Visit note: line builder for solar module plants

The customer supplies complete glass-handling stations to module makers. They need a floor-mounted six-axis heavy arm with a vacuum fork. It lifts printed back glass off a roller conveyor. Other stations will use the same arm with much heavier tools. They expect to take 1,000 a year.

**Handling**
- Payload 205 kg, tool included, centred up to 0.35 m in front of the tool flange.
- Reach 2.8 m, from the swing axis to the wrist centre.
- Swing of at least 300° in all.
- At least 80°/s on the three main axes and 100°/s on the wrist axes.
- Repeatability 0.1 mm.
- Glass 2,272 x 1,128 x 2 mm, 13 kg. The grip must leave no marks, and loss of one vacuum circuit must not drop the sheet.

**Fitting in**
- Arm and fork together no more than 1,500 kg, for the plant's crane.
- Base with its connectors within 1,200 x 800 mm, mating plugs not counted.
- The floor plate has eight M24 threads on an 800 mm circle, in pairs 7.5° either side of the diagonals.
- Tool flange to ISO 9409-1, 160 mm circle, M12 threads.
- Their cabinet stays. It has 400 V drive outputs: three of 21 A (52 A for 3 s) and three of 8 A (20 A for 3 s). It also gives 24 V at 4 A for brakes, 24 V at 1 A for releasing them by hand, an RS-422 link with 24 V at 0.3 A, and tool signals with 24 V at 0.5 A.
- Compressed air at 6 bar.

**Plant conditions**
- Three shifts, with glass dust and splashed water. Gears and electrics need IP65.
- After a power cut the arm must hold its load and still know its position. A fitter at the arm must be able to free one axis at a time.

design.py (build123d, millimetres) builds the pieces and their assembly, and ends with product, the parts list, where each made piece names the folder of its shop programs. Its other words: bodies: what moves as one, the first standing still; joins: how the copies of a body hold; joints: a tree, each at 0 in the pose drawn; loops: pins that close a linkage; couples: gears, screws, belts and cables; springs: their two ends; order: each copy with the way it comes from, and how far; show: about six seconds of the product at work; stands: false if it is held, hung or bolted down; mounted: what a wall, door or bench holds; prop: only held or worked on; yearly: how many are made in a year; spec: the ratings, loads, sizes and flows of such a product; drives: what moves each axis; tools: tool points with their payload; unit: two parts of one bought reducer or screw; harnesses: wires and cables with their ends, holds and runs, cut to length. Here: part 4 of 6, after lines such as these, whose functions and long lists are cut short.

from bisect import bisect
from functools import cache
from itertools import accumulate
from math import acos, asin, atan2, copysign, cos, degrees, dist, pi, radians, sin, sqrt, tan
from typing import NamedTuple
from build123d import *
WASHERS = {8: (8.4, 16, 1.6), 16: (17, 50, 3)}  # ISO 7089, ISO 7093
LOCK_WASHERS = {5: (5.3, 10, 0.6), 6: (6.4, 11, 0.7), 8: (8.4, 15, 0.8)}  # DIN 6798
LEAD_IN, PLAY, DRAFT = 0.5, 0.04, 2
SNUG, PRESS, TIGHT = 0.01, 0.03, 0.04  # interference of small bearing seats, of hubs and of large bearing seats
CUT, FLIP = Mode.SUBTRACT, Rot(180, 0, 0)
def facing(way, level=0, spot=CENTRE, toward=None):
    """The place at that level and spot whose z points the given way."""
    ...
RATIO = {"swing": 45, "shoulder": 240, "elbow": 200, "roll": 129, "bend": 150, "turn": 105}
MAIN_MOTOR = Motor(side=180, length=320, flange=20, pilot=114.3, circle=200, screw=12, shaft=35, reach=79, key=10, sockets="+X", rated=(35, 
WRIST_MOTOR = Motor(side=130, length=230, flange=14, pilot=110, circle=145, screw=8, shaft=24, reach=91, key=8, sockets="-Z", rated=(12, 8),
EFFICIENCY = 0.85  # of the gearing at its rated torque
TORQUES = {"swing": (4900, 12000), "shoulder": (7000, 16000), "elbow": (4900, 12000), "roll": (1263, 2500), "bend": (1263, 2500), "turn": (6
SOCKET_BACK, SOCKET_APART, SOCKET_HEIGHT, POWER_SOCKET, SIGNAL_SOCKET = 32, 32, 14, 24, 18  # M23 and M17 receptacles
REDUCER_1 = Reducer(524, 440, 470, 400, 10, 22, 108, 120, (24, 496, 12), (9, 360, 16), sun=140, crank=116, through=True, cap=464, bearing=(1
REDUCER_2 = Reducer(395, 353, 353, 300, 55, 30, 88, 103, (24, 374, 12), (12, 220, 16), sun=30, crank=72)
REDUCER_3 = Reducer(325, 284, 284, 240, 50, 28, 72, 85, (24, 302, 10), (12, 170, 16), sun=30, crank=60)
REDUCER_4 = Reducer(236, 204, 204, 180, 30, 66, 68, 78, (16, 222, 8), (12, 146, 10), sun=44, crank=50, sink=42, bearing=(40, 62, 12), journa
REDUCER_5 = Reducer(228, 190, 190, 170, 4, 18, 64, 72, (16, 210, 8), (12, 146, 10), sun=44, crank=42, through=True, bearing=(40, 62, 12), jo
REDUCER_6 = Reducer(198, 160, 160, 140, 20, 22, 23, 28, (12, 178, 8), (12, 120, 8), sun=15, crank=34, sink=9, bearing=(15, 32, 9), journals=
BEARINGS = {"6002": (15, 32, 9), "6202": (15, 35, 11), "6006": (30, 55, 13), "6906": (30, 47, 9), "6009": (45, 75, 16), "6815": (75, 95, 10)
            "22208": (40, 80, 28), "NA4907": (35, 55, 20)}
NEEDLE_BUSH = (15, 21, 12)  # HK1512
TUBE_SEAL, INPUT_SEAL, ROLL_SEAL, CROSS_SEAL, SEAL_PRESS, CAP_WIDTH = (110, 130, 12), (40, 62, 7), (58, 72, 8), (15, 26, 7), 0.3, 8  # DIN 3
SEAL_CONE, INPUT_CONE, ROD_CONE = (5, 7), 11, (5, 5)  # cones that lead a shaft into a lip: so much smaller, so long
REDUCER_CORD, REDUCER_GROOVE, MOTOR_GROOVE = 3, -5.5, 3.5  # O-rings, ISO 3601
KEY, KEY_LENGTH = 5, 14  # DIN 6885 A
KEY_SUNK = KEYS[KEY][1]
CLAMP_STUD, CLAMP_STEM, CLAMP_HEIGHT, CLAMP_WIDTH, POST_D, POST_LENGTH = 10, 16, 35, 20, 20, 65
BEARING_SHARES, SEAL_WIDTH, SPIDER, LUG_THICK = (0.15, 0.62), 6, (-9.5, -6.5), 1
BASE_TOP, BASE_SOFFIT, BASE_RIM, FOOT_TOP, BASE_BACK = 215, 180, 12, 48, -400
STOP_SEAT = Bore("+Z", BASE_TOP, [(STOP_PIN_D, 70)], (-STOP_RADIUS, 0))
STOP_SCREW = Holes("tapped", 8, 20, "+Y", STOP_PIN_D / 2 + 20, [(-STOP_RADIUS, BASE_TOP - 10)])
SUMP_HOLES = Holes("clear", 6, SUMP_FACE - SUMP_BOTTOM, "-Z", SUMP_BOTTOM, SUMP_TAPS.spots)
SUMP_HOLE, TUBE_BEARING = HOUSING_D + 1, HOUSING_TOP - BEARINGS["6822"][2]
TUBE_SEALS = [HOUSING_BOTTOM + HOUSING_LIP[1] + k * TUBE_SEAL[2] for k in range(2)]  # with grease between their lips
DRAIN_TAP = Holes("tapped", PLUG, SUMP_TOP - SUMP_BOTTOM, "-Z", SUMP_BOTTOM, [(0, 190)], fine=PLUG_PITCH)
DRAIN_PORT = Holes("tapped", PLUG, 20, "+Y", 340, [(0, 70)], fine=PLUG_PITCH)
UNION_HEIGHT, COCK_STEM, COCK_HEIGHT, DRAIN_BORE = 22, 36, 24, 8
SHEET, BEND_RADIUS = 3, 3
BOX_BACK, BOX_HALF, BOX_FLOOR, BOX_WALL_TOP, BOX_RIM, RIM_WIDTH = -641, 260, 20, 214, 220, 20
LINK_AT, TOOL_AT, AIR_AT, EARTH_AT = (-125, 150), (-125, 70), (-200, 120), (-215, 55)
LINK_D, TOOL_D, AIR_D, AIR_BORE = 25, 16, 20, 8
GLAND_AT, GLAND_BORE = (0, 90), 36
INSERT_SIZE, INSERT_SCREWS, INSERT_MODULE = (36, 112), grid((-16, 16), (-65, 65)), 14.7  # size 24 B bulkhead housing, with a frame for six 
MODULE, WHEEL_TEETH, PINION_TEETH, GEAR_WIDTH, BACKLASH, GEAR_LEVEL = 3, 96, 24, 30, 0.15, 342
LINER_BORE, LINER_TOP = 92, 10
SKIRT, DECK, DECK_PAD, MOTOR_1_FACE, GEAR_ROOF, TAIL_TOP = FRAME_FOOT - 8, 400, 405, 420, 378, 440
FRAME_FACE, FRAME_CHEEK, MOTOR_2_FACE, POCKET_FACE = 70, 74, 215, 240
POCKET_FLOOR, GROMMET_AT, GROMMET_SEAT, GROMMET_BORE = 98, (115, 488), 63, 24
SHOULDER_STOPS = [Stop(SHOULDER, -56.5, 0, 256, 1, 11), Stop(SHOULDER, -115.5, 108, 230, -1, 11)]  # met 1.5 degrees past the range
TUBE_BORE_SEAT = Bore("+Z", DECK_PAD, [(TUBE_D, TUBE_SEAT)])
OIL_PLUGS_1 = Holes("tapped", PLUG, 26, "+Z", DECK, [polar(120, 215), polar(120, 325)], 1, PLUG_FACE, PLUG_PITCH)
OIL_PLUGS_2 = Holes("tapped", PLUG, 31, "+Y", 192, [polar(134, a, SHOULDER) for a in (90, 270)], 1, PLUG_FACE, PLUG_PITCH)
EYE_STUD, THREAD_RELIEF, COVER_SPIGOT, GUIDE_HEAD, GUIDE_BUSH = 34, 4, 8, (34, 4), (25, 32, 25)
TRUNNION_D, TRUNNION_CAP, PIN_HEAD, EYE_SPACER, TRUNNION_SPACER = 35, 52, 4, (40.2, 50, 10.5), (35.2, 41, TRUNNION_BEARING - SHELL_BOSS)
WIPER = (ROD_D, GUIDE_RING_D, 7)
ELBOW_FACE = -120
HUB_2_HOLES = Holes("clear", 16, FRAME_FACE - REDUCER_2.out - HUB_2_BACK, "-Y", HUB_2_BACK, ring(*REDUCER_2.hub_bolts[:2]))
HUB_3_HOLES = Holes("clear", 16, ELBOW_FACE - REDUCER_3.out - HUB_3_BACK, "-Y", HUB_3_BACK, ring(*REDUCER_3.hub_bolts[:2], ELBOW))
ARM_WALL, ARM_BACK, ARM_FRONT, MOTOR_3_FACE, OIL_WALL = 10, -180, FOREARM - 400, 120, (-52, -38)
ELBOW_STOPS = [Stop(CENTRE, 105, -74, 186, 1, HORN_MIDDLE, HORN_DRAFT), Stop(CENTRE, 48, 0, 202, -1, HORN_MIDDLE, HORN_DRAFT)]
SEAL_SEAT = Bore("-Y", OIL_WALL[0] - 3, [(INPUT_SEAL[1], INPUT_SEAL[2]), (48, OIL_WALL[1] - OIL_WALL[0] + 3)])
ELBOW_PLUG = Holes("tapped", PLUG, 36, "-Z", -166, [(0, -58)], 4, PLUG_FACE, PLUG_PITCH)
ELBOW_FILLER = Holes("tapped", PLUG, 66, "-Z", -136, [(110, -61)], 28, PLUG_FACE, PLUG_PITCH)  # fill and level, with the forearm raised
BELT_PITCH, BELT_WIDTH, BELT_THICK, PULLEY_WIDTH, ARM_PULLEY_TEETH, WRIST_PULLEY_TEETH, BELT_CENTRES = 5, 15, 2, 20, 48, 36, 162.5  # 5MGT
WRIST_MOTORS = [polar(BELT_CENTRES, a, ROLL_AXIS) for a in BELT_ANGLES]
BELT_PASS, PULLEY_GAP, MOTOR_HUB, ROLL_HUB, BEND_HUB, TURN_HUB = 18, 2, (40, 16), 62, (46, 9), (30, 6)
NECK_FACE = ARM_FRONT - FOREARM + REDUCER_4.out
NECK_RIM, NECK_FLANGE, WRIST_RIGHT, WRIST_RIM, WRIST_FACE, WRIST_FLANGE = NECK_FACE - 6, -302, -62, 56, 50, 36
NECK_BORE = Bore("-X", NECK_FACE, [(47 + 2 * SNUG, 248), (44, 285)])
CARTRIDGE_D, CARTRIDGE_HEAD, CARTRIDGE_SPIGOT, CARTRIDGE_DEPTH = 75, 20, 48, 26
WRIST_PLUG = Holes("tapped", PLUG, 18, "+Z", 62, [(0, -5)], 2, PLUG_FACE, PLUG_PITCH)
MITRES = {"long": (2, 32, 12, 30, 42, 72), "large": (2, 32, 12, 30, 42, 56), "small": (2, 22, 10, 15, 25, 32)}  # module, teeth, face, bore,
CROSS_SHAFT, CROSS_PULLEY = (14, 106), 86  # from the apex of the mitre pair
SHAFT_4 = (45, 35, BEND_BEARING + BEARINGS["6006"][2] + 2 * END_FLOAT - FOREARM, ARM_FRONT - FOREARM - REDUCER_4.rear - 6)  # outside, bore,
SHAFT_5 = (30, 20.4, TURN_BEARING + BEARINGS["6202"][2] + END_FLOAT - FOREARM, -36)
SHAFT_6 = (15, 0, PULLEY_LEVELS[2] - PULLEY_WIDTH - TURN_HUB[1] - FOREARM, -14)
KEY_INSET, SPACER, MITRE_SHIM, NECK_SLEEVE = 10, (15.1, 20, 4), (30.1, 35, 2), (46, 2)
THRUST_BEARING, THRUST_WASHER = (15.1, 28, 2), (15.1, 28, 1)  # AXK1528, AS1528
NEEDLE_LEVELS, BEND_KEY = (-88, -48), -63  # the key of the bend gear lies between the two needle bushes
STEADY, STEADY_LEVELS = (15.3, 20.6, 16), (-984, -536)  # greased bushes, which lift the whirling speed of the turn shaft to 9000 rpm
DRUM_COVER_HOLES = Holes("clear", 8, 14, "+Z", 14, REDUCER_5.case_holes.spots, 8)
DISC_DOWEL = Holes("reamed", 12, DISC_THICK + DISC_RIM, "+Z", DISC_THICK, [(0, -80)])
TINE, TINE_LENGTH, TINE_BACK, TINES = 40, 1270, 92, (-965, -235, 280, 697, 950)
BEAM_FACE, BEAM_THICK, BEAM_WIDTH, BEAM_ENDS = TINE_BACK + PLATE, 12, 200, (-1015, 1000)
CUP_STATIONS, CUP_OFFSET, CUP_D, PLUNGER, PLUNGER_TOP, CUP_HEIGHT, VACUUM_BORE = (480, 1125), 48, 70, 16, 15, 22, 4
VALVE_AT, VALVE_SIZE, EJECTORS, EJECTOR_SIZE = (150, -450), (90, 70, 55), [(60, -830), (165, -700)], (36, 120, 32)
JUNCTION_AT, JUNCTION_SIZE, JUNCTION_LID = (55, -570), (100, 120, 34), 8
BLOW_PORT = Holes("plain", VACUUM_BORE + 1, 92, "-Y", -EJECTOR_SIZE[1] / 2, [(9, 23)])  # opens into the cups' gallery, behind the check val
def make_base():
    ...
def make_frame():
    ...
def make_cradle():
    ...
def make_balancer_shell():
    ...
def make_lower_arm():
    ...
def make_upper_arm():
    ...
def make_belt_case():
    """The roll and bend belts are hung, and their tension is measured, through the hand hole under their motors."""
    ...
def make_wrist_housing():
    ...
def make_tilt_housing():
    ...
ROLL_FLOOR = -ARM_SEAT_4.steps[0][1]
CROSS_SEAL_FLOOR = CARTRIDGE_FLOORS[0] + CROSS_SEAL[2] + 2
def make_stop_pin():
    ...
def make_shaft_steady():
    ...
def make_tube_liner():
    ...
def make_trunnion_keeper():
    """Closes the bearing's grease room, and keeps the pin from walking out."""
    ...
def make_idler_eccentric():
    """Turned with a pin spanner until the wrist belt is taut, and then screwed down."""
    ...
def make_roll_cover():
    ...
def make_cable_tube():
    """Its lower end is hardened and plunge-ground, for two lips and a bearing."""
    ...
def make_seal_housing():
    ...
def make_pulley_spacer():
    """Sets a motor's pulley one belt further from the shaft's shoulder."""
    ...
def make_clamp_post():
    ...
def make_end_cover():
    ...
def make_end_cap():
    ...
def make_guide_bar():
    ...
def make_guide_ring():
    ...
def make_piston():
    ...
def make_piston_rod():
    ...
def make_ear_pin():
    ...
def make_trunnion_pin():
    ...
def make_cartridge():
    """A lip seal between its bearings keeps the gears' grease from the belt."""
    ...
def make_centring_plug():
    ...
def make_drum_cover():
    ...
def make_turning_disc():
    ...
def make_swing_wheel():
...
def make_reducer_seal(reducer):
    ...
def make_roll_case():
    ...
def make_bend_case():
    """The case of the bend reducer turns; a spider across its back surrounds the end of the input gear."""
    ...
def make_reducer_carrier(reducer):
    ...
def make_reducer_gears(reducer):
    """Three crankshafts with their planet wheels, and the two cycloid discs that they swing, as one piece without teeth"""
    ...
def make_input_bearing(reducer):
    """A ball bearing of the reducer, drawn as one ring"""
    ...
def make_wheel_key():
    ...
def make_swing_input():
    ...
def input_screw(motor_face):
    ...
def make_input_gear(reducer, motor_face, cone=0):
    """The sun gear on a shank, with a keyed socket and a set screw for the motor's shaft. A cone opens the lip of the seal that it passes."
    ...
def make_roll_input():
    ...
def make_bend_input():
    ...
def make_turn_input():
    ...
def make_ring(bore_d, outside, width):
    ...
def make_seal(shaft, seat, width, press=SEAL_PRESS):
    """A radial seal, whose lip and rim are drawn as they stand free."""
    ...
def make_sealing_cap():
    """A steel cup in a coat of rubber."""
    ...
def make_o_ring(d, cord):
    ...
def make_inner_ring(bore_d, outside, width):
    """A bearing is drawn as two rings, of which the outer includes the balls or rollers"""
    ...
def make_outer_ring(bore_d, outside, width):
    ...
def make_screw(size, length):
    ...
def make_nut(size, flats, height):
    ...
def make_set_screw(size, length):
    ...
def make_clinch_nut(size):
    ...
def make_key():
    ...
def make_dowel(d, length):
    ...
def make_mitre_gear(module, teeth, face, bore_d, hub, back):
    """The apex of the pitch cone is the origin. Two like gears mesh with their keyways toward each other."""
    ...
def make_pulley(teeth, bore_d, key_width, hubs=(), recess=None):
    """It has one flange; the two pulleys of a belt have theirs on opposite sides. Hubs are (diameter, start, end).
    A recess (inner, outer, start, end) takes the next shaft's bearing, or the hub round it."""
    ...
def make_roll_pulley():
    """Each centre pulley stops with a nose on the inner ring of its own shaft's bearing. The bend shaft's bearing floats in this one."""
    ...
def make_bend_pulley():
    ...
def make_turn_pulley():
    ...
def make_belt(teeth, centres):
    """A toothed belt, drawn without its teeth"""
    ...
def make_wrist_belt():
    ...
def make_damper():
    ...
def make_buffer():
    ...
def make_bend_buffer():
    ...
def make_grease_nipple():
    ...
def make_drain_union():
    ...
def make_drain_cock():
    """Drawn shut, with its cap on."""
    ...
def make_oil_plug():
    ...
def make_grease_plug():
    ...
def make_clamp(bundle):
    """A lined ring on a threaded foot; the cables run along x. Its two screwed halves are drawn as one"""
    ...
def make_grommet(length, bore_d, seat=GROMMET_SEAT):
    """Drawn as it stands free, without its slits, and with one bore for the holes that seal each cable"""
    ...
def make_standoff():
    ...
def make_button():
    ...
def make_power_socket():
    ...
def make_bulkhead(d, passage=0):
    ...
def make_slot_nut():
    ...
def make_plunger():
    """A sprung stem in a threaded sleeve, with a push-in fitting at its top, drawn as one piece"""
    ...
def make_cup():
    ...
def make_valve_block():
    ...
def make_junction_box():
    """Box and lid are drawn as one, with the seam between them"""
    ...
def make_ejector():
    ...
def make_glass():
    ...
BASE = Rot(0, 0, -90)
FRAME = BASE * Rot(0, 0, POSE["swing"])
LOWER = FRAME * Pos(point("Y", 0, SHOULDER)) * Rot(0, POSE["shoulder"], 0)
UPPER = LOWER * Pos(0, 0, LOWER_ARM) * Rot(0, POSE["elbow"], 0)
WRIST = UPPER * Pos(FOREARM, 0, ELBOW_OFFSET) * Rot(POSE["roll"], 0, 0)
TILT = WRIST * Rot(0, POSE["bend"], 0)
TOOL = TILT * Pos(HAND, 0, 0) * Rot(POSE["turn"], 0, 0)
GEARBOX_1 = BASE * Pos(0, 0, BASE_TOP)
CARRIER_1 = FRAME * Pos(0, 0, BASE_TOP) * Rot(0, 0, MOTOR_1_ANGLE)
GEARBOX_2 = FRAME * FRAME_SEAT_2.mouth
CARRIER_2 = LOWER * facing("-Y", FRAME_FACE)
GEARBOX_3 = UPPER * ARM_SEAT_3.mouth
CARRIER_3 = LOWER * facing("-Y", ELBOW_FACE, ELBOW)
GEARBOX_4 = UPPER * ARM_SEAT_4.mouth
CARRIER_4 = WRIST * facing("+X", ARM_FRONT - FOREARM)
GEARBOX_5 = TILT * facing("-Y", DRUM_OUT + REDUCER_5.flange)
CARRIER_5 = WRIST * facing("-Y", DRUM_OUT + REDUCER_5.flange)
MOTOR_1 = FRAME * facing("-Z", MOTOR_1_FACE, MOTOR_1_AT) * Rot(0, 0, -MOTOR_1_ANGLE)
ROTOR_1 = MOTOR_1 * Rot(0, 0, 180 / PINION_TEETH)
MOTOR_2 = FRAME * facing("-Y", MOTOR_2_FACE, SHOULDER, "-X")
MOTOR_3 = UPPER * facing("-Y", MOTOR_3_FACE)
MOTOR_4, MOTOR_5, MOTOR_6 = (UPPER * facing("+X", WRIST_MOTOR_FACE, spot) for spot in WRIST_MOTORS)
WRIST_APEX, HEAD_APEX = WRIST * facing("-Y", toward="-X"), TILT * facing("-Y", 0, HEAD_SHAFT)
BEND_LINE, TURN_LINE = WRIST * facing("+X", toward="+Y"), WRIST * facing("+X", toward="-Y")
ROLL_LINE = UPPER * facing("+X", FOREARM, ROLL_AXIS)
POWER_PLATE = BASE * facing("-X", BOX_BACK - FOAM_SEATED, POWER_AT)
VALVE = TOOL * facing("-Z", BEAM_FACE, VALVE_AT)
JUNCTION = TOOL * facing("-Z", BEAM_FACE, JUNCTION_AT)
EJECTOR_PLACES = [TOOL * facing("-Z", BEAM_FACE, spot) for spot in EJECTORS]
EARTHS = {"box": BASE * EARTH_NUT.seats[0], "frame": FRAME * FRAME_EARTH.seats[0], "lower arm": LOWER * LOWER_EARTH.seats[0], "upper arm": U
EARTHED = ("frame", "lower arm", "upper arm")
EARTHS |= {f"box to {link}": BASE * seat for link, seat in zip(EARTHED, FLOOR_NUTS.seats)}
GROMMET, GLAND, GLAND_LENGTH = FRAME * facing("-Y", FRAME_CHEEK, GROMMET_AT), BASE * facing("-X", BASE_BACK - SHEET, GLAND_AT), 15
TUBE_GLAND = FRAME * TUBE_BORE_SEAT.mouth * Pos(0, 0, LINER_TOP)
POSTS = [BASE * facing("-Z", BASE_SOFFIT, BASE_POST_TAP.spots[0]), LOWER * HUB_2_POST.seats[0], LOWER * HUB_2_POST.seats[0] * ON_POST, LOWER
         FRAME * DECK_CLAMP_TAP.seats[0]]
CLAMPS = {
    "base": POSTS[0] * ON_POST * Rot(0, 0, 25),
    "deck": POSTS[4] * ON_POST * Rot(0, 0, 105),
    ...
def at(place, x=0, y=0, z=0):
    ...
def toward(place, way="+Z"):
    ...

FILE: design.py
# ---------------------------------------------------------------- Wiring
# The controller stands in a cabinet of its own; its stop circuit cuts the drives and the brake rail.
# Rails: six three-phase drive outputs, 400 V, at the power socket: 21 A, and 52 A for 3 s (axes 1 to 3); 8 A, and 20 A for 3 s (axes 4 to 6);
#   24 V 4 A switched (RELEASE) and 24 V 1 A for the buttons, at the power socket; 24 V 0.3 A at the link socket; 24 V 0.5 A at the tool socket.
# Motors: from the power socket, by a sheathed and screened four-core torsion cable each.
# Earth: the socket's leading contact goes to the box, and a lead each from the box to the frame and to both arms. Serrated washers bond base, lid and tray.
# Resolvers and thermistors: a screened cable of four twisted pairs each to the measurement board, which answers the controller by RS-422.
# Brakes: a pair each from the brake board to pins 4 and 5 of the motor's power plug, with a return of their own.
# Fork: valves and vacuum switches by the tool cable, air by a 10 mm hose. Two valves drive the ejectors; the third blows both sets of cups off.

BRAKE_AMPS = (0.8, 0.8, 0.8, 0.5, 0.5, 0.5)
MOTORS = [(MAIN_MOTOR, f"Main motor-{k}", place) for k, place in enumerate((MOTOR_1, MOTOR_2, MOTOR_3), 1)]
MOTORS += [(WRIST_MOTOR, f"Wrist motor-{k}", place) for k, place in enumerate((MOTOR_4, MOTOR_5, MOTOR_6), 1)]
GEARING = RATIO | {"swing": RATIO["swing"] * WHEEL_TEETH / PINION_TEETH}
MOTOR_AMPS = [round(TORQUES[axis][0] / (ratio * EFFICIENCY) * motor.rated[1] / motor.rated[0], 1) for (axis, ratio), (motor, _, _) in zip(GEARING.items(), MOTORS)]  # at the rated torques
PHASE_CONTACTS, BRAKE_CONTACTS = (1, 2, 6, 3), (4, 5)  # M23 power plug, 5 + PE: U, V, W and the leading earth contact; the brake
SWITCH_CONTACTS, SWITCH_COLOURS = (1, 3, 4, 2), ("brown", "blue", "black", "white")  # M8, IEC 60947-5-2: supply, return, first signal, second signal
BRAKE_PINS, PHASE_COLOURS = range(13, 17), ("brown", "black", "grey", "green-yellow")
COLOURS = ("white", "brown", "green", "yellow", "grey", "pink", "blue", "red")  # DIN 47100
LINK_CORES = ["+24V", "GND", "TX+", "TX-", "RX+", "RX-"]
RELEASE_CORES = ["RELEASE", "HAND", "BRAKE0V", "BRAKE0V"]
BRAKE_CORES = [f"BRAKE{axis}" for axis in range(1, 7)] + ["BRAKE0V"] * 6
TOOL_CORES = ["TOOL24V", "TOOL0V", "SUCK1", "SUCK2", "BLOW", "HELD1", "HELD2"]
CLAMP_COPIES = {"base": "Cable clamp 36-1", "deck": "Cable clamp 36-2", "shoulder": "Cable clamp 32-1", "elbow": "Cable clamp 32-2", "arm": "Cable clamp 32-3", "hose": "Cable clamp 28-1", "fork": "Cable clamp 28-3",
                "cheek": "Cable clamp 25-1", "pocket": "Cable clamp 25-2", "flank": "Cable clamp 28-2", "crown": "Cable clamp 22-1", "case": "Cable clamp 22-2",
                "root 2": "Cable clamp 22-3", "root 3": "Cable clamp 22-4", "root 4": "Cable clamp 16-1", "root 5": "Cable clamp 16-2"}
EARTH_LUGS = {name: (f"Screw M6x10-{k}", "-X" if name in EARTHED[:2] else "+X") for k, name in enumerate(EARTHS, 1)}
MOTOR_TAILS = {"motor": {"cover": "braid"}, "resolver": {}}
TINE_TOP = TINE_BACK - TINE

# The free length of each run, by the end or hold that it leads to
LENGTHS = {"main power": 255, "wrist power": 245, "link": 290, "tool": 280, "air": 335, "box to frame earth": 245, "box to lower arm earth": 275, "box to upper arm earth": 305,
           "box earth": 240, "cock": 165, "base": 150, "tube": 1300, "deck": 222, "shoulder": 890, "branch": 240, "boards": 40, "cheek": 170,
           "pocket": 215, "motor 1": 700, "resolver 1": 690, "motor 2": 410, "resolver 2": 410, "serial": 184, "axes 1-3": 185, "axes 4-6": 186, "release": 186, "brakes": 200,
           "elbow": 1150, "arm": 600, "hose": 134, "flank": 645, "motor 3": 495, "resolver 3": 505, "crown": 265, "case": 395, "tail": 300,
           "motor 4": 630, "resolver 4": 615, "motor 5": 480, "resolver 5": 470, "motor 6": 400, "resolver 6": 395,
           "fork": 1900, "valves": 53, "valve air": 95, "blow-off 1": 315, "blow-off 2": 165,
           "air 1": 315, "switch 1": 85, "air 2": 160, "switch 2": 62, "switches": 67, "cup 1a": 150, "tie 1b": 650, "cup 1b": 150, "cup 5a": 150, "tie 5b": 650, "cup 5b": 150,
           "cup 4a": 150, "tie 4b": 650, "cup 4b": 150, "cup 3a": 150, "tie 3b": 650, "cup 3b": 150, "cup 2a": 150, "tie 2b": 650, "cup 2b": 150, "port 1a": 255,
           "tie 1a": 115, "port 1b": 310, "root 3": 550, "root 4": 455, "root 5": 295, "tie 2a": 270, "tie 3a": 270, "tie 4a": 270, "tie 5a": 270, "port 2a": 620,
           "port 2b": 435, "port 3a": 605, "port 3b": 420, "port 4a": 610, "port 4b": 400, "port 5a": 595, "port 5b": 390, "frame earth": 115,
           "lower arm earth": 310, "upper arm earth": 140}


def signal_cores(axis):
    return [f"SIN{axis}", "REF", f"COS{axis}", "REF", "EXC+", "EXC-", f"PTC{axis}", "GND"]


def plug(copy, kind, place, way="+Z", **more):
    return {"on": copy, "by": kind, "at": at(place), "out": toward(place, way), **more}


def panel_plug(copy, kind, spot):
    return plug("Connector box-1", kind, BASE * facing("+X", BOX_BACK + 14, spot), drawn=copy)


def motor_plug(axis, kind, side):
    motor, copy, place = MOTORS[axis - 1]
    return plug(copy, kind, place * socket_face(motor) * Pos(side * SOCKET_APART / 2, 0, SOCKET_HEIGHT), keyed=f"insert turned to position {axis}")


def earth_lug(name):
    screw, way = EARTH_LUGS[name]
    return plug(screw, "ring M6", EARTHS[name] * Pos(0, 0, LOCK_WASHERS[6][2]), way, row=toward(EARTHS[name]))


def hold(place, way, **more):
    return {"at": at(place), "along": toward(place, way), **more}


def clamped(name):
    return hold(CLAMPS[name] * Pos(0, 0, CLAMP_HEIGHT), "+X", by=CLAMP_COPIES[name])


def run(start, end, *legs, **more):
    """Legs are a frame, followed by the points in it along which the fitter leads the run."""
    return {"via": [start, LENGTHS.get(end, 0), *(at(frame, *spot) for frame, *spots in legs for spot in spots), end], **more}


def cable(kind, d, start, end, nets, pins=range(1, 9), amps=(0.1,) * 8, colours=COLOURS, contacts=range(1, 9)):
    """Pins are those at its start, contacts those at its end."""
    cores = [[net, str(pin), str(contact), colour, load] for net, pin, contact, colour, load in zip(nets, pins, contacts, colours, amps)]
    return {"kind": kind, "d": d, "from": start, "to": end, "cores": cores}


def hose(d, start, end):
    return {"kind": f"PU hose {d} mm", "d": d, "from": start, "to": end}


def power_end(kind, level, **more):
    return plug("Connector plate-1", kind, POWER_PLATE * Pos(0, level, SHEET - 14), "-Z", drawn="Power socket-1", **more)


def phases(axis):
    """The nets of a motor, and its four pins in the power socket's modules."""
    first = 4 * ((axis - 1) % 3) + 1
    return [f"U{axis}", f"V{axis}", f"W{axis}", "PE"], range(first, first + 4)


def motor_cables(axis):
    slot, brake = 8 * ((axis - 1) % 3), BRAKE_AMPS[axis - 1]
    cores, d, socket = ("4x4 PTFE", 11, "main power") if axis < 4 else ("4x1.5", 8, "wrist power")
    power = cable(f"{cores} screened robot torsion cable 600 V", d, socket, f"motor {axis}", *phases(axis), (MOTOR_AMPS[axis - 1],) * 3 + (0,), PHASE_COLOURS, PHASE_CONTACTS)
    return [cable("8x0.14 twisted-pair screened robot cable", 5.6, "axes 1-3" if axis < 4 else "axes 4-6", f"resolver {axis}", signal_cores(axis), range(slot + 1, slot + 9), (0.03,) * 8),
            cable("2x0.34 robot cable", 4.2, "brakes", f"motor {axis}", BRAKE_CORES[axis - 1::6], (axis, axis + 6), (brake, brake), contacts=BRAKE_CONTACTS), power]


def vacuum_harness(name, tines):
    """Each ejector serves an inner cup on one tine and an outer cup on the next, so that either holds the sheet."""
    ends, holds, runs, hoses, trunk = {}, {}, [], [], []
    for k in tines:
        y, root = TINES[k - 1], f"root {k}"
        holds[root] = clamped(root) if root in CLAMPS else hold(TOOL * Pos(BEAM_WIDTH + 80, y, TINE_TOP - 6), "+X", tie=f"Tine-{k}")
        runs += [run(trunk[-1], root, cover="spiral")] if trunk else []
        trunk.append(root)
        last = root
        for row, (x, ejector) in enumerate(zip(CUP_STATIONS, EJECTOR_PLACES), 1):
            port, tie, cup = (f"{word} {k}{'ab'[row - 1]}" for word in ("port", "tie", "cup"))
            ends[port] = plug(f"Ejector-{row}", "fitting", ejector * Pos(EJECTOR_SIZE[0] / 2, 42 - 14 * k, 22), "+X")
            ends[cup] = plug(f"Plunger-{2 * k - 2 + row}", "fitting", TOOL * Pos(x, y + CUP_OFFSET, PLUNGER_TOP), "-Z")
            holds[tie] = hold(TOOL * Pos(x - 90, y + 10 * (row - 1), TINE_TOP - 6 / row), "+X", tie=f"Tine-{k}")
            lane = [(BEAM_WIDTH + 60 - 8 * row, VALVE_AT[1] - 90, 40 + 8 * k), (BEAM_WIDTH + 30 - 8 * row, VALVE_AT[1] + 20, 44 + 7 * k)] if root in CLAMPS else []
            runs += [run(trunk[0], port, (TOOL, *reversed(lane))), run(last, tie), run(tie, cup)]
            hoses.append(hose(6, port, f"cup {k}{'ab'[(k + row) % 2]}"))
            last = tie
    return {"name": name, "after": "Screw M5x45-4", "ends": ends, "holds": holds, "runs": runs, "cables": hoses}


ARM_HARNESS = {
    "name": "Arm",
    "after": "Screw M5x45-4",
    "ends": {
        "main power": power_end("heavy-duty 12", -1.5 * INSERT_MODULE, amps=40, mm2=6),
        "wrist power": power_end("heavy-duty 16", INSERT_MODULE, amps=16, mm2=4),
        "link": panel_plug("Link socket-1", "M23 8", LINK_AT),
        "tool": panel_plug("Tool socket-1", "M12 8", TOOL_AT),
        "air": plug("Air socket-1", "fitting", BASE * facing("+X", BOX_BACK + 14, AIR_AT)),
        **{f"{name} earth": earth_lug(name) for name in EARTHS if name != "box"},
        "serial": {"board": "Measurement board-1", "ref": "J1"},
        "axes 1-3": {"board": "Measurement board-1", "ref": "J2", "keyed": "black housing"},
        "axes 4-6": {"board": "Measurement board-1", "ref": "J3", "keyed": "white housing"},
        "release": {"board": "Brake board-1", "ref": "J1"},
        "brakes": {"board": "Brake board-1", "ref": "J2"},
        **{f"motor {axis}": motor_plug(axis, "M23 6", -1) for axis in range(1, 7)},
        **{f"resolver {axis}": motor_plug(axis, "M17 8", 1) for axis in range(1, 7)},
        "valves": plug("Valve block-1", "M12 8", VALVE * Pos(-VALVE_SIZE[0] / 2, -6, CLAMP_HEIGHT), "-X"),
        "valve air": plug("Valve block-1", "fitting", VALVE * Pos(-VALVE_SIZE[0] / 2, 12, CLAMP_HEIGHT), "-X"),
    },
    "holds": {
        **{name: clamped(name) for name in CLAMPS if not name.startswith("root")},
        "box": hold(GLAND * Pos(0, 0, -GLAND_LENGTH / 2), "-Z", by="Box gland-1"),
        "tube": hold(TUBE_GLAND * Pos(0, 0, -GLAND_LENGTH / 2), "+Z", by="Tube gland-1"),
        "boards": hold(GROMMET * Pos(0, 0, (FRAME_CHEEK - POCKET_FLOOR) / 2), "-Z", by="Grommet-1"),
        "branch": hold(GROMMET * Pos(0, 0, 28), "-Z"),  # tied, where the cables of motors 1 and 2 turn off
        "tail": hold(UPPER * Pos(-510, 275, 60), "+X"),  # a tied branch
    },
    "runs": [
        *(run("box", end, cover="ties") for end in ("main power", "wrist power")),
        *(run("box", end) for end in ("link", "tool", "air", *(f"box to {link} earth" for link in EARTHED))),
        run("box", "base", cover="ties"),
        # Here the cables lie loose and greased on the tray. They make half a turn round the axis, which winds and unwinds, and then rise through the liner to the gland that closes it.
        run("base", "tube", (BASE, (-150, -150, 50), (0, -215, 35), (150, -150, 35), (190, -30, 35), (110, 30, 60), (15, 10, 140), (0, 5, 240))),
        run("tube", "deck", cover="ties"),
        run("deck", "shoulder", (FRAME, (90, -350, 520), (200, -480, 620)), (LOWER, (0, -430, -30), (0, -300, -5)), cover="sleeve"),
        run("shoulder", "elbow", (LOWER, (0, -265, 450), (0, -310, 900)), cover="ties"),
        run("elbow", "arm", (UPPER, (20, -370, 20), (110, -410, 50), (185, -330, 85), (205, -210, 115)), cover="sleeve"),
        run("arm", "hose", cover="conduit 20"),
        # This loop belongs to the fork, and is cut for the wrist's soft limits.
        run("hose", "fork", (UPPER, (550, -160, 80), (690, -150, -100), (850, -170, -195), (1090, -310, -165), (1215, -400, 0), (1140, -380, 175), (960, -250, 245)), (TOOL, (-190, -420, 0)), cover="conduit 20"),
        run("fork", "valves"),
        run("fork", "valve air"),
        run("tube", "frame earth"),
        run("shoulder", "lower arm earth", (LOWER, (25, -215, 135), (50, -150, 80), (35, -90, 10))),
        run("crown", "upper arm earth"),
        run("deck", "branch", cover="ties"),
        run("branch", "boards"),
        *(run("boards", end) for end in ("serial", "axes 1-3", "axes 4-6", "release", "brakes")),
        run("branch", "cheek", cover="ties"),
        run("cheek", "pocket", (FRAME, (55, 65, 700)), cover="ties"),
        *(run("pocket", f"{end} 1", (FRAME, (20, 370, 720), (-120, 480, 710), (-280, 420, 706)), **more) for end, more in MOTOR_TAILS.items()),
        *(run("pocket", f"{end} 2", (FRAME, (55, 420, 760)), **more) for end, more in MOTOR_TAILS.items()),
        run("arm", "flank", (UPPER, (370, -160, 40), (365, -115, -60), (350, 0, -100), (330, 130, -50)), cover="braid"),
        *(run("flank", f"{end} 3", (UPPER, (335, 230, 145), (325, 350, 100), (260, 408, 15)), **more) for end, more in MOTOR_TAILS.items()),
        run("flank", "crown", (UPPER, (290, 155, 140)), cover="braid"),
        run("crown", "case", cover="braid"),
        run("case", "tail", cover="braid"),
        *(run("tail", f"{end} {axis}", (UPPER, (-640, 270, 50), (-697 - (275 - y) / 6, (275 + y) / 2, (60 + z) / 2)))
          for axis, (y, z) in enumerate(WRIST_MOTORS, 4) for end in ("motor", "resolver")),
    ],
    "wires": [["PE", f"box to {link} earth.1", f"{link} earth.1", "4 mm2 green-yellow flex"] for link in EARTHED],
    "cables": [
        *(lead for axis in range(1, 7) for lead in motor_cables(axis)),
        cable("6x0.25 screened robot cable", 6.2, "link", "serial", LINK_CORES, amps=(0.3, 0.3) + (0.02,) * 4),
        cable("4x0.75 robot cable", 6.5, "wrist power", "release", RELEASE_CORES, BRAKE_PINS, (4, 1, 2, 2)),
        cable("8x0.25 robot cable", 6, "tool", "valves", TOOL_CORES),
        hose(10, "air", "valve air"),
    ],
}
INLET_EARTH = {
    "name": "Inlet earth",
    "after": "Screw M5x45-4",
    "ends": {"socket earth": plug("Power socket-1", "ferrule", POWER_PLATE * Pos(0, 50, SHEET - 14), "-Z"), "box earth": earth_lug("box")},
    "runs": [run("socket earth", "box earth")],
    "wires": [["PE", "socket earth.1", "box earth.1", "6 mm2 green-yellow flex"]],
}
OIL_DRAIN = {
    "name": "Oil drain",
    "after": "Drain cock-1",
    "ends": {"sump": plug("Drain union-1", "fitting", BASE * DRAIN_TAP.seats[0] * Pos(0, 0, UNION_HEIGHT)),
             "cock": plug("Drain cock-1", "fitting", BASE * DRAIN_PORT.seats[0] * Pos(0, 0, -COCK_STEM), "-Z")},
    "runs": [run("sump", "cock")],
    "cables": [hose(10, "sump", "cock")],
}
EJECTOR_LEADS = [{
    "name": f"Ejector {k} {what}",
    "after": "Screw M5x45-4",
    "ends": {"block": plug("Valve block-1", "fitting", VALVE * Pos(44 * k - 66 + side, VALVE_SIZE[1] / 2, 2 * height - 6), "+Y", keyed="numbered"),
             f"{what} {k}": plug(f"Ejector-{k}", "fitting", place * Pos(side, -EJECTOR_SIZE[1] / 2, height), "-Y")},
    "runs": [run("block", f"{what} {k}", *[(JUNCTION, (JUNCTION_SIZE[0] / 2 + 20 + side, JUNCTION_SIZE[1] / 2, 2 * height - 6))] * (k == 1))],
    "cables": [hose(d, "block", f"{what} {k}")],
} for k, place in enumerate(EJECTOR_PLACES, 1) for what, d, (side, height) in (("air", 8, (-9, 14)), ("blow-off", 6, BLOW_PORT.spots[0]))]
SWITCH_LEADS = [{
    "name": name,
    "after": "Screw M5x45-4",
    "ends": {"junction": plug("Junction box-1", kind, JUNCTION * Pos(*spot, 10), way, keyed="numbered"), end: plug(copy, kind, place, out)},
    "runs": [run("junction", end)],
    "cables": [cable(f"{2 + len(nets)}x0.14 cable", 3.6, "junction", end, TOOL_CORES[:2] + nets, SWITCH_CONTACTS, colours=SWITCH_COLOURS, contacts=SWITCH_CONTACTS)],
} for name, end, kind, nets, spot, way, copy, place, out in (
    ("Ejector 1 switch", "switch 1", "M8 3", ["HELD1"], (14, JUNCTION_SIZE[1] / 2), "+Y", "Ejector-1", EJECTOR_PLACES[0] * Pos(9, -EJECTOR_SIZE[1] / 2, 8), "-Y"),
    ("Ejector 2 switch", "switch 2", "M8 3", ["HELD2"], (JUNCTION_SIZE[0] / 2, 2), "+X", "Ejector-2", EJECTOR_PLACES[1] * Pos(9, -EJECTOR_SIZE[1] / 2, 8), "-Y"),
    ("Switch trunk", "switches", "M8 4", ["HELD1", "HELD2"], (JUNCTION_SIZE[0] / 2, -18), "+X", "Valve block-1", VALVE * Pos(31, VALVE_SIZE[1] / 2, 10), "+Y"))]
HARNESSES = [ARM_HARNESS, INLET_EARTH, OIL_DRAIN, *EJECTOR_LEADS, *SWITCH_LEADS, vacuum_harness("Vacuum, first tine", [1]), vacuum_harness("Vacuum", [2, 3, 4, 5])]


if __name__ == "__main__":
    frame = make_frame()
    lower_arm = make_lower_arm()
    upper_arm = make_upper_arm()
    wrist_housing = make_wrist_housing()
    tilt_housing = make_tilt_housing()
    base = make_base()
    cradle = make_cradle()
    balancer_shell = make_balancer_shell()
    belt_case = make_belt_case()
    motor_plate = make_motor_plate()
    belt_cover = make_belt_cover()
    drum_cover = make_drum_cover()
    connector_box = make_connector_box()
    box_lid = make_box_lid()
    cable_tray = make_cable_tray()
    button_guard = make_button_guard()
    end_cover = make_end_cover()
    end_cap = make_end_cap()
    connector_plate = make_connector_plate()
    blank_plate = make_blank_plate()
    pocket_cover = make_pocket_cover()
    hatch = make_hatch()
    stop_pin = make_stop_pin()
    box_side = make_box_side()
    box_rim = make_box_rim()
    lid_gasket = make_lid_gasket()
    plate_gasket = make_plate_gasket()
    pocket_gasket = make_pocket_gasket()
    hatch_gasket = make_hatch_gasket()
    button_membrane = make_button_membrane()
    motor_slide = make_motor_slide()
    belt_lid = make_belt_lid()
    hand_lid = make_hand_lid()
    pulley_spacer = make_pulley_spacer()
    seal_housing = make_seal_housing()
    idler_eccentric = make_idler_eccentric()
    trunnion_keeper = make_trunnion_keeper()
    tube_liner = make_tube_liner()
    sump_cover = make_sump_cover()
    roll_cover = make_roll_cover()
    cable_tube = make_cable_tube()
    neck_sleeve = make_neck_sleeve()
    clamp_post = make_clamp_post()
    swing_wheel = make_swing_wheel()
    swing_pinion = make_swing_pinion()
    guide_bar = make_guide_bar()
    ear_pin = make_ear_pin()
    trunnion_pin = make_trunnion_pin()
    centring_plug = make_centring_plug()
    cartridge = make_cartridge()
    roll_shaft = make_roll_shaft()
    bend_shaft = make_bend_shaft()
    turn_shaft = make_turn_shaft()
    cross_shaft = make_cross_shaft()
    piston = make_piston()
    piston_rod = make_piston_rod()
    rod_eye = make_rod_eye()
    guide_ring = make_guide_ring()
    outer_spring = make_outer_spring()
    inner_spring = make_inner_spring()
    core_spring = make_core_spring()
    turning_disc = make_turning_disc()
    measurement_board = make_measurement_board()
    brake_board = make_brake_board()
    adapter_foot = make_adapter_foot()
    adapter_back = make_adapter_back()
    gusset = make_gusset()
    cross_beam = make_cross_beam()
    root_plate = make_root_plate()
    cup_bracket = make_cup_bracket()
    tine = make_tine()
    main_motor = make_motor_housing(MAIN_MOTOR)
    main_stator = make_stator(MAIN_MOTOR)
    main_brake = make_brake(MAIN_MOTOR)
    main_resolver = make_resolver(MAIN_MOTOR)
    main_rotor = make_rotor(MAIN_MOTOR)
    main_motor_key = make_motor_key(MAIN_MOTOR)
    wrist_motor = make_motor_housing(WRIST_MOTOR)
    wrist_stator = make_stator(WRIST_MOTOR)
    wrist_brake = make_brake(WRIST_MOTOR)
    wrist_resolver = make_resolver(WRIST_MOTOR)
    wrist_rotor = make_rotor(WRIST_MOTOR)
    wrist_motor_key = make_motor_key(WRIST_MOTOR)
    main_motor_o_ring = make_o_ring(MAIN_MOTOR.pilot, MAIN_MOTOR.cord)
    wheel_key = make_wheel_key()
    reducer_1_case = make_reducer_case(REDUCER_1, oiled=True)
    reducer_1_carrier = make_reducer_carrier(REDUCER_1)
    reducer_1_cycloid_set = make_reducer_gears(REDUCER_1)
    reducer_1_main_bearing = make_ring(*main_bearing(REDUCER_1))
    reducer_1_seal = make_reducer_seal(REDUCER_1)
    reducer_1_input = make_swing_input()
    reducer_2_case = make_reducer_case(REDUCER_2, oiled=True)
    reducer_2_carrier = make_reducer_carrier(REDUCER_2)
    reducer_2_cycloid_set = make_reducer_gears(REDUCER_2)
    reducer_2_main_bearing = make_ring(*main_bearing(REDUCER_2))
    reducer_2_seal = make_reducer_seal(REDUCER_2)
    reducer_2_input = make_input_gear(REDUCER_2, MOTOR_2_FACE - FRAME_FACE)
    reducer_3_case = make_reducer_case(REDUCER_3, oiled=True)
    reducer_3_carrier = make_reducer_carrier(REDUCER_3)
    reducer_3_cycloid_set = make_reducer_gears(REDUCER_3)
    reducer_3_main_bearing = make_ring(*main_bearing(REDUCER_3))
    reducer_3_seal = make_reducer_seal(REDUCER_3)
    reducer_3_input = make_input_gear(REDUCER_3, MOTOR_3_FACE - ELBOW_FACE, INPUT_CONE)
    reducer_4_case = make_roll_case()
    reducer_4_carrier = make_reducer_carrier(REDUCER_4)
    reducer_4_cycloid_set = make_reducer_gears(REDUCER_4)
    reducer_4_main_bearing = make_ring(*main_bearing(REDUCER_4))
    reducer_4_seal = make_reducer_seal(REDUCER_4)
    reducer_4_input = make_roll_input()
    reducer_5_case = make_bend_case()
    reducer_5_carrier = make_reducer_carrier(REDUCER_5)
    reducer_5_cycloid_set = make_reducer_gears(REDUCER_5)
    reducer_5_main_bearing = make_ring(*main_bearing(REDUCER_5))
    reducer_5_seal = make_reducer_seal(REDUCER_5)
    reducer_5_input = make_bend_input()
    reducer_6_case = make_reducer_case(REDUCER_6)
    reducer_6_carrier = make_reducer_carrier(REDUCER_6)
    reducer_6_cycloid_set = make_reducer_gears(REDUCER_6)
    reducer_6_main_bearing = make_ring(*main_bearing(REDUCER_6))
    reducer_6_seal = make_reducer_seal(REDUCER_6)
    reducer_6_input = make_turn_input()
    reducer_1_input_bearing = make_input_bearing(REDUCER_1)
    reducer_4_input_bearing = make_input_bearing(REDUCER_4)
    reducer_5_input_bearing = make_input_bearing(REDUCER_5)
    reducer_6_input_bearing = make_input_bearing(REDUCER_6)
    reducer_1_o_ring = make_o_ring(REDUCER_1.pilot, REDUCER_CORD)
    reducer_2_o_ring = make_o_ring(REDUCER_2.pilot, REDUCER_CORD)
    reducer_3_o_ring = make_o_ring(REDUCER_3.pilot, REDUCER_CORD)
    bearing_6002_inner = make_inner_ring(*BEARINGS["6002"])
    bearing_6002_outer = make_outer_ring(*BEARINGS["6002"])
    bearing_6906_inner = make_inner_ring(*BEARINGS["6906"])
    bearing_6906_outer = make_outer_ring(*BEARINGS["6906"])
    bearing_6009_inner = make_inner_ring(*BEARINGS["6009"])
    bearing_6009_outer = make_outer_ring(*BEARINGS["6009"])
    bearing_6815_inner = make_inner_ring(*BEARINGS["6815"])
    bearing_6815_outer = make_outer_ring(*BEARINGS["6815"])
    bearing_6822_inner = make_inner_ring(*BEARINGS["6822"])
    bearing_6822_outer = make_outer_ring(*BEARINGS["6822"])
    bearing_22208_inner = make_inner_ring(*BEARINGS["22208"])
    bearing_22208_outer = make_outer_ring(*BEARINGS["22208"])
    bearing_na4907_inner = make_inner_ring(*BEARINGS["NA4907"])
    bearing_na4907_outer = make_outer_ring(*BEARINGS["NA4907"])
    shaft_steady = make_shaft_steady()
    bearing_6202_inner = make_inner_ring(*BEARINGS["6202"])
    bearing_6202_outer = make_outer_ring(*BEARINGS["6202"])
    bearing_6006_inner = make_inner_ring(*BEARINGS["6006"])
    bearing_6006_outer = make_outer_ring(*BEARINGS["6006"])
    needle_bush_15 = make_ring(NEEDLE_BUSH[0] + PLAY, NEEDLE_BUSH[1] + TIGHT, NEEDLE_BUSH[2])
    rod_wiper = make_seal(*WIPER)
    tube_seal = make_seal(*TUBE_SEAL)
    input_seal = make_seal(*INPUT_SEAL)
    roll_seal = make_seal(*ROLL_SEAL)
    cross_seal = make_seal(*CROSS_SEAL)
    sealing_cap = make_sealing_cap()
    clinch_nut_m4 = make_clinch_nut(4)
    clinch_nut_m5 = make_clinch_nut(5)
    clinch_nut_m6 = make_clinch_nut(6)
    washer_m8 = make_ring(*WASHERS[8])
    washer_m16 = make_ring(*WASHERS[16])
    set_screw_m6x8 = make_set_screw(6, 8)
    trunnion_spacer = make_ring(*TRUNNION_SPACER)
    set_screw_m8x20 = make_set_screw(STOP_SCREW.size, STOP_SCREW.depth)
    eye_spacer = make_ring(*EYE_SPACER)
    mitre_shim = make_ring(*MITRE_SHIM)
    guide_bush = make_ring(GUIDE_BUSH[0], GUIDE_BUSH[1] + 2 * PRESS, GUIDE_BUSH[2])
    thrust_bearing = make_ring(*THRUST_BEARING)
    thrust_washer = make_ring(*THRUST_WASHER)
    spacer = make_ring(*SPACER)
    key = make_key()
    dowel = make_dowel(DISC_DOWEL.size + SNUG, 30)
    long_mitre_gear = make_mitre_gear(*MITRES["long"])
    large_mitre_gear = make_mitre_gear(*MITRES["large"])
    small_mitre_gear = make_mitre_gear(*MITRES["small"])
    motor_pulley = make_pulley(ARM_PULLEY_TEETH, WRIST_MOTOR.shaft, WRIST_MOTOR.key, [(MOTOR_HUB[0], PULLEY_WIDTH, PULLEY_WIDTH + MOTOR_HUB[1])])
    roll_pulley = make_roll_pulley()
    bend_pulley = make_bend_pulley()
    turn_pulley = make_turn_pulley()
    wrist_pulley = make_pulley(WRIST_PULLEY_TEETH, SHAFT_6[0], KEY)
    arm_belt = make_belt(ARM_PULLEY_TEETH, BELT_CENTRES)
    wrist_belt = make_wrist_belt()
    damper = make_damper()
    buffer = make_buffer()
    bend_buffer = make_bend_buffer()
    grease_nipple = make_grease_nipple()
    drain_union = make_drain_union()
    drain_cock = make_drain_cock()
    oil_plug = make_oil_plug()
    grease_plug = make_grease_plug()
    standoff = make_standoff()
    brake_button = make_button()
    power_socket = make_power_socket()
    link_socket = make_bulkhead(LINK_D)
    link_socket_nut = make_nut(LINK_D, LINK_D + 5, 4)
    tool_socket = make_bulkhead(TOOL_D)
    tool_socket_nut = make_nut(TOOL_D, TOOL_D + 5, 4)
    air_socket = make_bulkhead(AIR_D, AIR_BORE)
    air_socket_nut = make_nut(AIR_D, AIR_D + 5, 4)
    slot_nut = make_slot_nut()
    plunger = make_plunger()
    plunger_nut = make_nut(PLUNGER, 24, 8)
    suction_cup = make_cup()
    valve_block = make_valve_block()
    junction_box = make_junction_box()
    ejector = make_ejector()
    glass = make_glass()
    screw_m12x40 = make_screw(12, 40)
    screw_m16x140 = make_screw(16, 140)
    screw_m6x25 = make_screw(6, 25)
    cable_clamp_32 = make_clamp(32)
    cable_clamp_36 = make_clamp(36)
    screw_m12x50 = make_screw(12, 50)
    screw_m16x60 = make_screw(16, 60)
    screw_m10x45 = make_screw(10, 45)
    screw_m16x50 = make_screw(16, 50)
    screw_m8x40 = make_screw(8, 40)
    screw_m10x80 = make_screw(10, 80)
    screw_m5x25 = make_screw(5, 25)
    screw_m4x12 = make_screw(4, 12)
    screw_m8x25 = make_screw(8, 25)
    screw_m8x20 = make_screw(8, 20)
    screw_m10x35 = make_screw(10, 35)
    screw_m10x25 = make_screw(10, 25)
    cable_clamp_28 = make_clamp(28)
    cable_clamp_22 = make_clamp(22)
    grommet = make_grommet(POCKET_FLOOR - FRAME_CHEEK, GROMMET_BORE)
    box_gland = make_grommet(GLAND_LENGTH, GLAND_BORE)
    tube_gland = make_grommet(GLAND_LENGTH, GLAND_BORE, LINER_BORE)
    cable_clamp_25 = make_clamp(25)
    screw_m16x80 = make_screw(16, 80)
    screw_m10x30 = make_screw(10, 30)
    screw_m16x25 = make_screw(16, 25)
    screw_m8x16 = make_screw(8, 16)
    lock_washer = make_ring(*LOCK_WASHERS[6])
    lock_washer_m5 = make_ring(*LOCK_WASHERS[5])
    lock_washer_m8 = make_ring(*LOCK_WASHERS[8])
    screw_m6x10 = make_screw(6, 10)
    screw_m5x10 = make_screw(5, 10)
    screw_m4x10 = make_screw(4, 10)
    screw_m12x35 = make_screw(12, 35)
    cable_clamp_16 = make_clamp(16)
    screw_m5x65 = make_screw(5, 65)
    screw_m5x45 = make_screw(5, 45)
    screw_m3x6 = make_screw(3, 6)
    screw_m6x16 = make_screw(6, 16)
    screw_m6x30 = make_screw(6, 30)
    screw_m5x12 = make_screw(5, 12)

    assembly = Compound(children=[
        BASE * base,  # Base-1
        BASE * STOP_SEAT.mouth * stop_pin,  # Stop pin-1
        BASE * STOP_SEAT.mouth * damper,  # Damper-1
        BASE * STOP_SCREW.seats[0] * Pos(0, 0, -PLAY) * set_screw_m8x20,  # Set screw M8x20-1

        GEARBOX_1 * reducer_1_case,  # Reducer 1 case-1
        *[GEARBOX_1 * Pos(0, 0, REDUCER_1.level(share)) * reducer_1_main_bearing for share in BEARING_SHARES],  # Reducer 1 main bearing
        GEARBOX_1 * Pos(0, 0, REDUCER_1.front - SEAL_WIDTH) * reducer_1_seal,  # Reducer 1 seal-1
        GEARBOX_1 * Pos(0, 0, REDUCER_GROOVE) * reducer_1_o_ring,  # Reducer 1 O-ring-1
        CARRIER_1 * reducer_1_carrier,  # Reducer 1 carrier-1
        CARRIER_1 * reducer_1_cycloid_set,  # Reducer 1 cycloid set-1
        *[CARRIER_1 * Pos(0, 0, level) * reducer_1_input_bearing for level in REDUCER_1.journals],  # Reducer 1 input bearing
        CARRIER_1 * reducer_1_input,  # Reducer 1 input-1
        CARRIER_1 * wheel_key,  # Wheel key-1
        *[GEARBOX_1 * seat * screw_m12x40 for seat in REDUCER_1.case_holes.seats],  # Screw M12x40
        CARRIER_1 * Pos(0, 0, GEAR_LEVEL - BASE_TOP) * swing_wheel,  # Swing wheel-1
        FRAME * frame,  # Frame-1
        *[CARRIER_1 * seat * screw_m16x140 for seat in REDUCER_1.hub_holes.seats],  # Screw M16x140
        BASE * sump_cover,  # Sump cover-1
        BASE * seal_housing,  # Seal housing-1
        *[BASE * Pos(0, 0, level) * tube_seal for level in TUBE_SEALS],  # Tube seal
        BASE * Pos(0, 0, TUBE_BEARING) * bearing_6822_inner,  # Bearing 6822 inner-1
        BASE * Pos(0, 0, TUBE_BEARING) * bearing_6822_outer,  # Bearing 6822 outer-1
        BASE * DRAIN_TAP.seats[0] * drain_union,  # Drain union-1
        BASE * DRAIN_PORT.seats[0] * drain_cock,  # Drain cock-1
        *[BASE * seat * screw_m6x25 for seat in SUMP_HOLES.seats],  # Screw M6x25
        POSTS[0] * clamp_post,  # Clamp post-1
        CLAMPS["base"] * cable_clamp_36,  # Cable clamp 36-1
        FRAME * TUBE_BORE_SEAT.mouth * cable_tube,  # Cable tube-1
        FRAME * TUBE_BORE_SEAT.mouth * tube_liner,  # Tube liner-1
        TUBE_GLAND * tube_gland,  # Tube gland-1
        MOTOR_1 * main_motor,  # Main motor-1
        MOTOR_1 * main_stator,  # Main stator-1
        MOTOR_1 * main_brake,  # Main brake-1
        MOTOR_1 * main_resolver,  # Main resolver-1
        MOTOR_1 * Pos(0, 0, MOTOR_GROOVE) * main_motor_o_ring,  # Main motor O-ring-1
        ROTOR_1 * main_motor_key,  # Main motor key-1
        ROTOR_1 * main_rotor,  # Main rotor-1
        ROTOR_1 * Pos(0, 0, MOTOR_1_FACE - GEAR_LEVEL - GEAR_WIDTH) * swing_pinion,  # Swing pinion-1
        *[MOTOR_1 * seat * screw_m12x40 for seat in motor_holes(MAIN_MOTOR).seats],  # Screw M12x40
        *[FRAME * seat * oil_plug for seat in OIL_PLUGS_1.seats],  # Oil plug
        *[FRAME * seat * oil_plug for seat in OIL_PLUGS_2.seats],  # Oil plug
        GEARBOX_2 * reducer_2_case,  # Reducer 2 case-1
        *[GEARBOX_2 * Pos(0, 0, REDUCER_2.level(share)) * reducer_2_main_bearing for share in BEARING_SHARES],  # Reducer 2 main bearing
        GEARBOX_2 * Pos(0, 0, REDUCER_2.front - SEAL_WIDTH) * reducer_2_seal,  # Reducer 2 seal-1
        GEARBOX_2 * Pos(0, 0, REDUCER_GROOVE) * reducer_2_o_ring,  # Reducer 2 O-ring-1
        CARRIER_2 * reducer_2_carrier,  # Reducer 2 carrier-1
        CARRIER_2 * reducer_2_cycloid_set,  # Reducer 2 cycloid set-1
        CARRIER_2 * Pos(0, 0, REDUCER_2.out - CAP_WIDTH) * sealing_cap,  # Sealing cap-1
        *[GEARBOX_2 * seat * screw_m12x50 for seat in REDUCER_2.case_holes.seats],  # Screw M12x50
        MOTOR_2 * main_motor,  # Main motor-2
        MOTOR_2 * main_stator,  # Main stator-2
        MOTOR_2 * main_brake,  # Main brake-2
        MOTOR_2 * main_resolver,  # Main resolver-2
        MOTOR_2 * Pos(0, 0, MOTOR_GROOVE) * main_motor_o_ring,  # Main motor O-ring-2
        MOTOR_2 * main_motor_key,  # Main motor key-2
        MOTOR_2 * main_rotor,  # Main rotor-2
        MOTOR_2 * Pos(0, 0, MOTOR_2_FACE - FRAME_FACE) * reducer_2_input,  # Reducer 2 input-1
        MOTOR_2 * input_screw(0).seats[0] * Pos(0, 0, LEAD_IN) * set_screw_m6x8,  # Set screw M6x8-1
        *[MOTOR_2 * seat * screw_m12x40 for seat in motor_holes(MAIN_MOTOR).seats],  # Screw M12x40
        *[FRAME * stop.tap.seats[0] * buffer for stop in SHOULDER_STOPS],  # Buffer
        LOWER * lower_arm,  # Lower arm-1
        *[LOWER * seat * screw_m16x60 for seat in HUB_2_HOLES.seats],  # Screw M16x60
        POSTS[1] * clamp_post,  # Clamp post-2
        POSTS[2] * clamp_post,  # Clamp post-3
        CLAMPS["shoulder"] * cable_clamp_32,  # Cable clamp 32-1
        UPPER * upper_arm,  # Upper arm-1
        UPPER * SEAL_SEAT.floor * input_seal,  # Input seal-1
        GEARBOX_3 * reducer_3_case,  # Reducer 3 case-1
        *[GEARBOX_3 * Pos(0, 0, REDUCER_3.level(share)) * reducer_3_main_bearing for share in BEARING_SHARES],  # Reducer 3 main bearing
        GEARBOX_3 * Pos(0, 0, REDUCER_3.front - SEAL_WIDTH) * reducer_3_seal,  # Reducer 3 seal-1
        GEARBOX_3 * Pos(0, 0, REDUCER_GROOVE) * reducer_3_o_ring,  # Reducer 3 O-ring-1
        CARRIER_3 * reducer_3_carrier,  # Reducer 3 carrier-1
        CARRIER_3 * reducer_3_cycloid_set,  # Reducer 3 cycloid set-1
        *[GEARBOX_3 * seat * screw_m10x45 for seat in REDUCER_3.case_holes.seats],  # Screw M10x45
        CARRIER_3 * Pos(0, 0, REDUCER_3.out - CAP_WIDTH) * sealing_cap,  # Sealing cap-2
        *[UPPER * stop.tap.seats[0] * buffer for stop in ELBOW_STOPS],  # Buffer
        UPPER * ELBOW_FILLER.seats[0] * oil_plug,  # Oil plug-5
        UPPER * ELBOW_PLUG.seats[0] * oil_plug,  # Oil plug-6
        MOTOR_3 * main_motor,  # Main motor-3
        MOTOR_3 * main_stator,  # Main stator-3
        MOTOR_3 * main_brake,  # Main brake-3
        MOTOR_3 * main_resolver,  # Main resolver-3
        MOTOR_3 * Pos(0, 0, MOTOR_GROOVE) * main_motor_o_ring,  # Main motor O-ring-3
        MOTOR_3 * main_motor_key,  # Main motor key-3
        MOTOR_3 * main_rotor,  # Main rotor-3
        GEARBOX_3 * reducer_3_input,  # Reducer 3 input-1
        MOTOR_3 * input_screw(0).seats[0] * Pos(0, 0, LEAD_IN) * set_screw_m6x8,  # Set screw M6x8-2
        *[MOTOR_3 * seat * screw_m12x40 for seat in motor_holes(MAIN_MOTOR).seats],  # Screw M12x40
        *[LOWER * seat * screw_m16x50 for seat in HUB_3_HOLES.seats],  # Screw M16x50
        POSTS[3] * clamp_post,  # Clamp post-4
        CLAMPS["elbow"] * cable_clamp_32,  # Cable clamp 32-2
        GEARBOX_4 * roll_cover,  # Roll cover-1
        GEARBOX_4 * Pos(0, 0, ROLL_FLOOR - ROLL_SEAL[2]) * roll_seal,  # Roll seal-1
        ROLL_LINE * Pos(0, 0, SHAFT_4[2]) * roll_shaft,  # Roll shaft-1
        ROLL_LINE * Pos(SHAFT_4[0] / 2 - KEY_SUNK, 0, SHAFT_4[3] - KEY_INSET) * key,  # Key-1
        GEARBOX_4 * reducer_4_case,  # Reducer 4 case-1
        *[GEARBOX_4 * Pos(0, 0, REDUCER_4.level(share)) * reducer_4_main_bearing for share in BEARING_SHARES],  # Reducer 4 main bearing
        GEARBOX_4 * Pos(0, 0, REDUCER_4.front - SEAL_WIDTH) * reducer_4_seal,  # Reducer 4 seal-1
        CARRIER_4 * reducer_4_carrier,  # Reducer 4 carrier-1
        CARRIER_4 * reducer_4_cycloid_set,  # Reducer 4 cycloid set-1
        *[CARRIER_4 * Pos(0, 0, level) * reducer_4_input_bearing for level in REDUCER_4.journals],  # Reducer 4 input bearing
        GEARBOX_4 * reducer_4_input,  # Reducer 4 input-1
        *[GEARBOX_4 * seat * screw_m8x40 for seat in REDUCER_4.case_holes.seats],  # Screw M8x40
        WRIST * wrist_housing,  # Wrist housing-1
        BEND_LINE * Pos(0, 0, SHAFT_5[2]) * bend_shaft,  # Bend shaft-1
        *[BEND_LINE * Pos(0, 0, level) * needle_bush_15 for level in NEEDLE_LEVELS],  # Needle bush 15
        BEND_LINE * Pos(0, 0, NECK_FACE) * bearing_6906_inner,  # Bearing 6906 inner-1
        BEND_LINE * Pos(0, 0, NECK_FACE) * bearing_6906_outer,  # Bearing 6906 outer-1
        BEND_LINE * Pos(0, 0, NECK_FACE + BEARINGS["6906"][2]) * neck_sleeve,  # Neck sleeve-1
        WRIST * NECK_BORE.floor * bearing_6906_inner,  # Bearing 6906 inner-2
        WRIST * NECK_BORE.floor * bearing_6906_outer,  # Bearing 6906 outer-2
        WRIST * NECK_BORE.floor * FLIP * mitre_shim,  # Mitre shim-1
        BEND_LINE * Pos(SHAFT_5[0] / 2 - KEY_SUNK, 0, BEND_KEY) * key,  # Key-2
        WRIST * facing("-X", toward="+Y") * long_mitre_gear,  # Long mitre gear-1
        TURN_LINE * Pos(0, 0, SHAFT_6[2]) * turn_shaft,  # Turn shaft-1
        *[BEND_LINE * Pos(0, 0, level) * shaft_steady for level in STEADY_LEVELS],  # Shaft steady
        *[TURN_LINE * Pos(0, 0, SHAFT_5[3] + level) * thrust_washer for level in (0, THRUST_WASHER[2] + THRUST_BEARING[2])],  # Thrust washer
        TURN_LINE * Pos(0, 0, SHAFT_5[3] + THRUST_WASHER[2]) * thrust_bearing,  # Thrust bearing-1
        TURN_LINE * Pos(SHAFT_6[0] / 2 - KEY_SUNK, 0, SHAFT_6[3] - KEY_INSET) * key,  # Key-3
        WRIST * facing("-X", toward="-Y") * small_mitre_gear,  # Small mitre gear-1
        WRIST * WRIST_PLUG.seats[0] * oil_plug,  # Oil plug-7
        TILT * tilt_housing,  # Tilt housing-1
        GEARBOX_5 * reducer_5_case,  # Reducer 5 case-1
        *[GEARBOX_5 * Pos(0, 0, REDUCER_5.level(share)) * reducer_5_main_bearing for share in BEARING_SHARES],  # Reducer 5 main bearing
        GEARBOX_5 * Pos(0, 0, REDUCER_5.front - SEAL_WIDTH) * reducer_5_seal,  # Reducer 5 seal-1
        CARRIER_5 * reducer_5_carrier,  # Reducer 5 carrier-1
        CARRIER_5 * reducer_5_cycloid_set,  # Reducer 5 cycloid set-1
        *[CARRIER_5 * Pos(0, 0, level) * reducer_5_input_bearing for level in REDUCER_5.journals],  # Reducer 5 input bearing
        CARRIER_5 * Rot(0, 0, 180) * reducer_5_input,  # Reducer 5 input-1
        WRIST * facing("+Y", toward="-X") * large_mitre_gear,  # Large mitre gear-1
        *[CARRIER_5 * seat * screw_m10x80 for seat in REDUCER_5.hub_holes.seats],  # Screw M10x80
        GEARBOX_5 * facing("-Z") * drum_cover,  # Drum cover-1
        *[GEARBOX_5 * facing("-Z") * seat * screw_m8x40 for seat in DRUM_COVER_HOLES.seats],  # Screw M8x40
        WRIST_APEX * Pos(0, 0, -WRIST_RIGHT) * cartridge,  # Cartridge-1
        WRIST_APEX * Pos(0, 0, CROSS_SEAL_FLOOR - WRIST_RIGHT) * FLIP * cross_seal,  # Cross seal-1
        WRIST_APEX * Pos(0, 0, -WRIST_RIGHT - CARTRIDGE_DEPTH) * bearing_6002_inner,  # Bearing 6002 inner-1
        WRIST_APEX * Pos(0, 0, -WRIST_RIGHT - CARTRIDGE_DEPTH) * bearing_6002_outer,  # Bearing 6002 outer-1
        WRIST_APEX * Pos(0, 0, CARTRIDGE_HEAD - WRIST_RIGHT - BEARINGS["6002"][2]) * bearing_6002_inner,  # Bearing 6002 inner-2
        WRIST_APEX * Pos(0, 0, CARTRIDGE_HEAD - WRIST_RIGHT - BEARINGS["6002"][2]) * bearing_6002_outer,  # Bearing 6002 outer-2
        WRIST_APEX * Pos(0, 0, CROSS_SHAFT[0]) * cross_shaft,  # Cross shaft-1
        WRIST_APEX * Pos(0, 0, MITRES["small"][5]) * spacer,  # Spacer-1
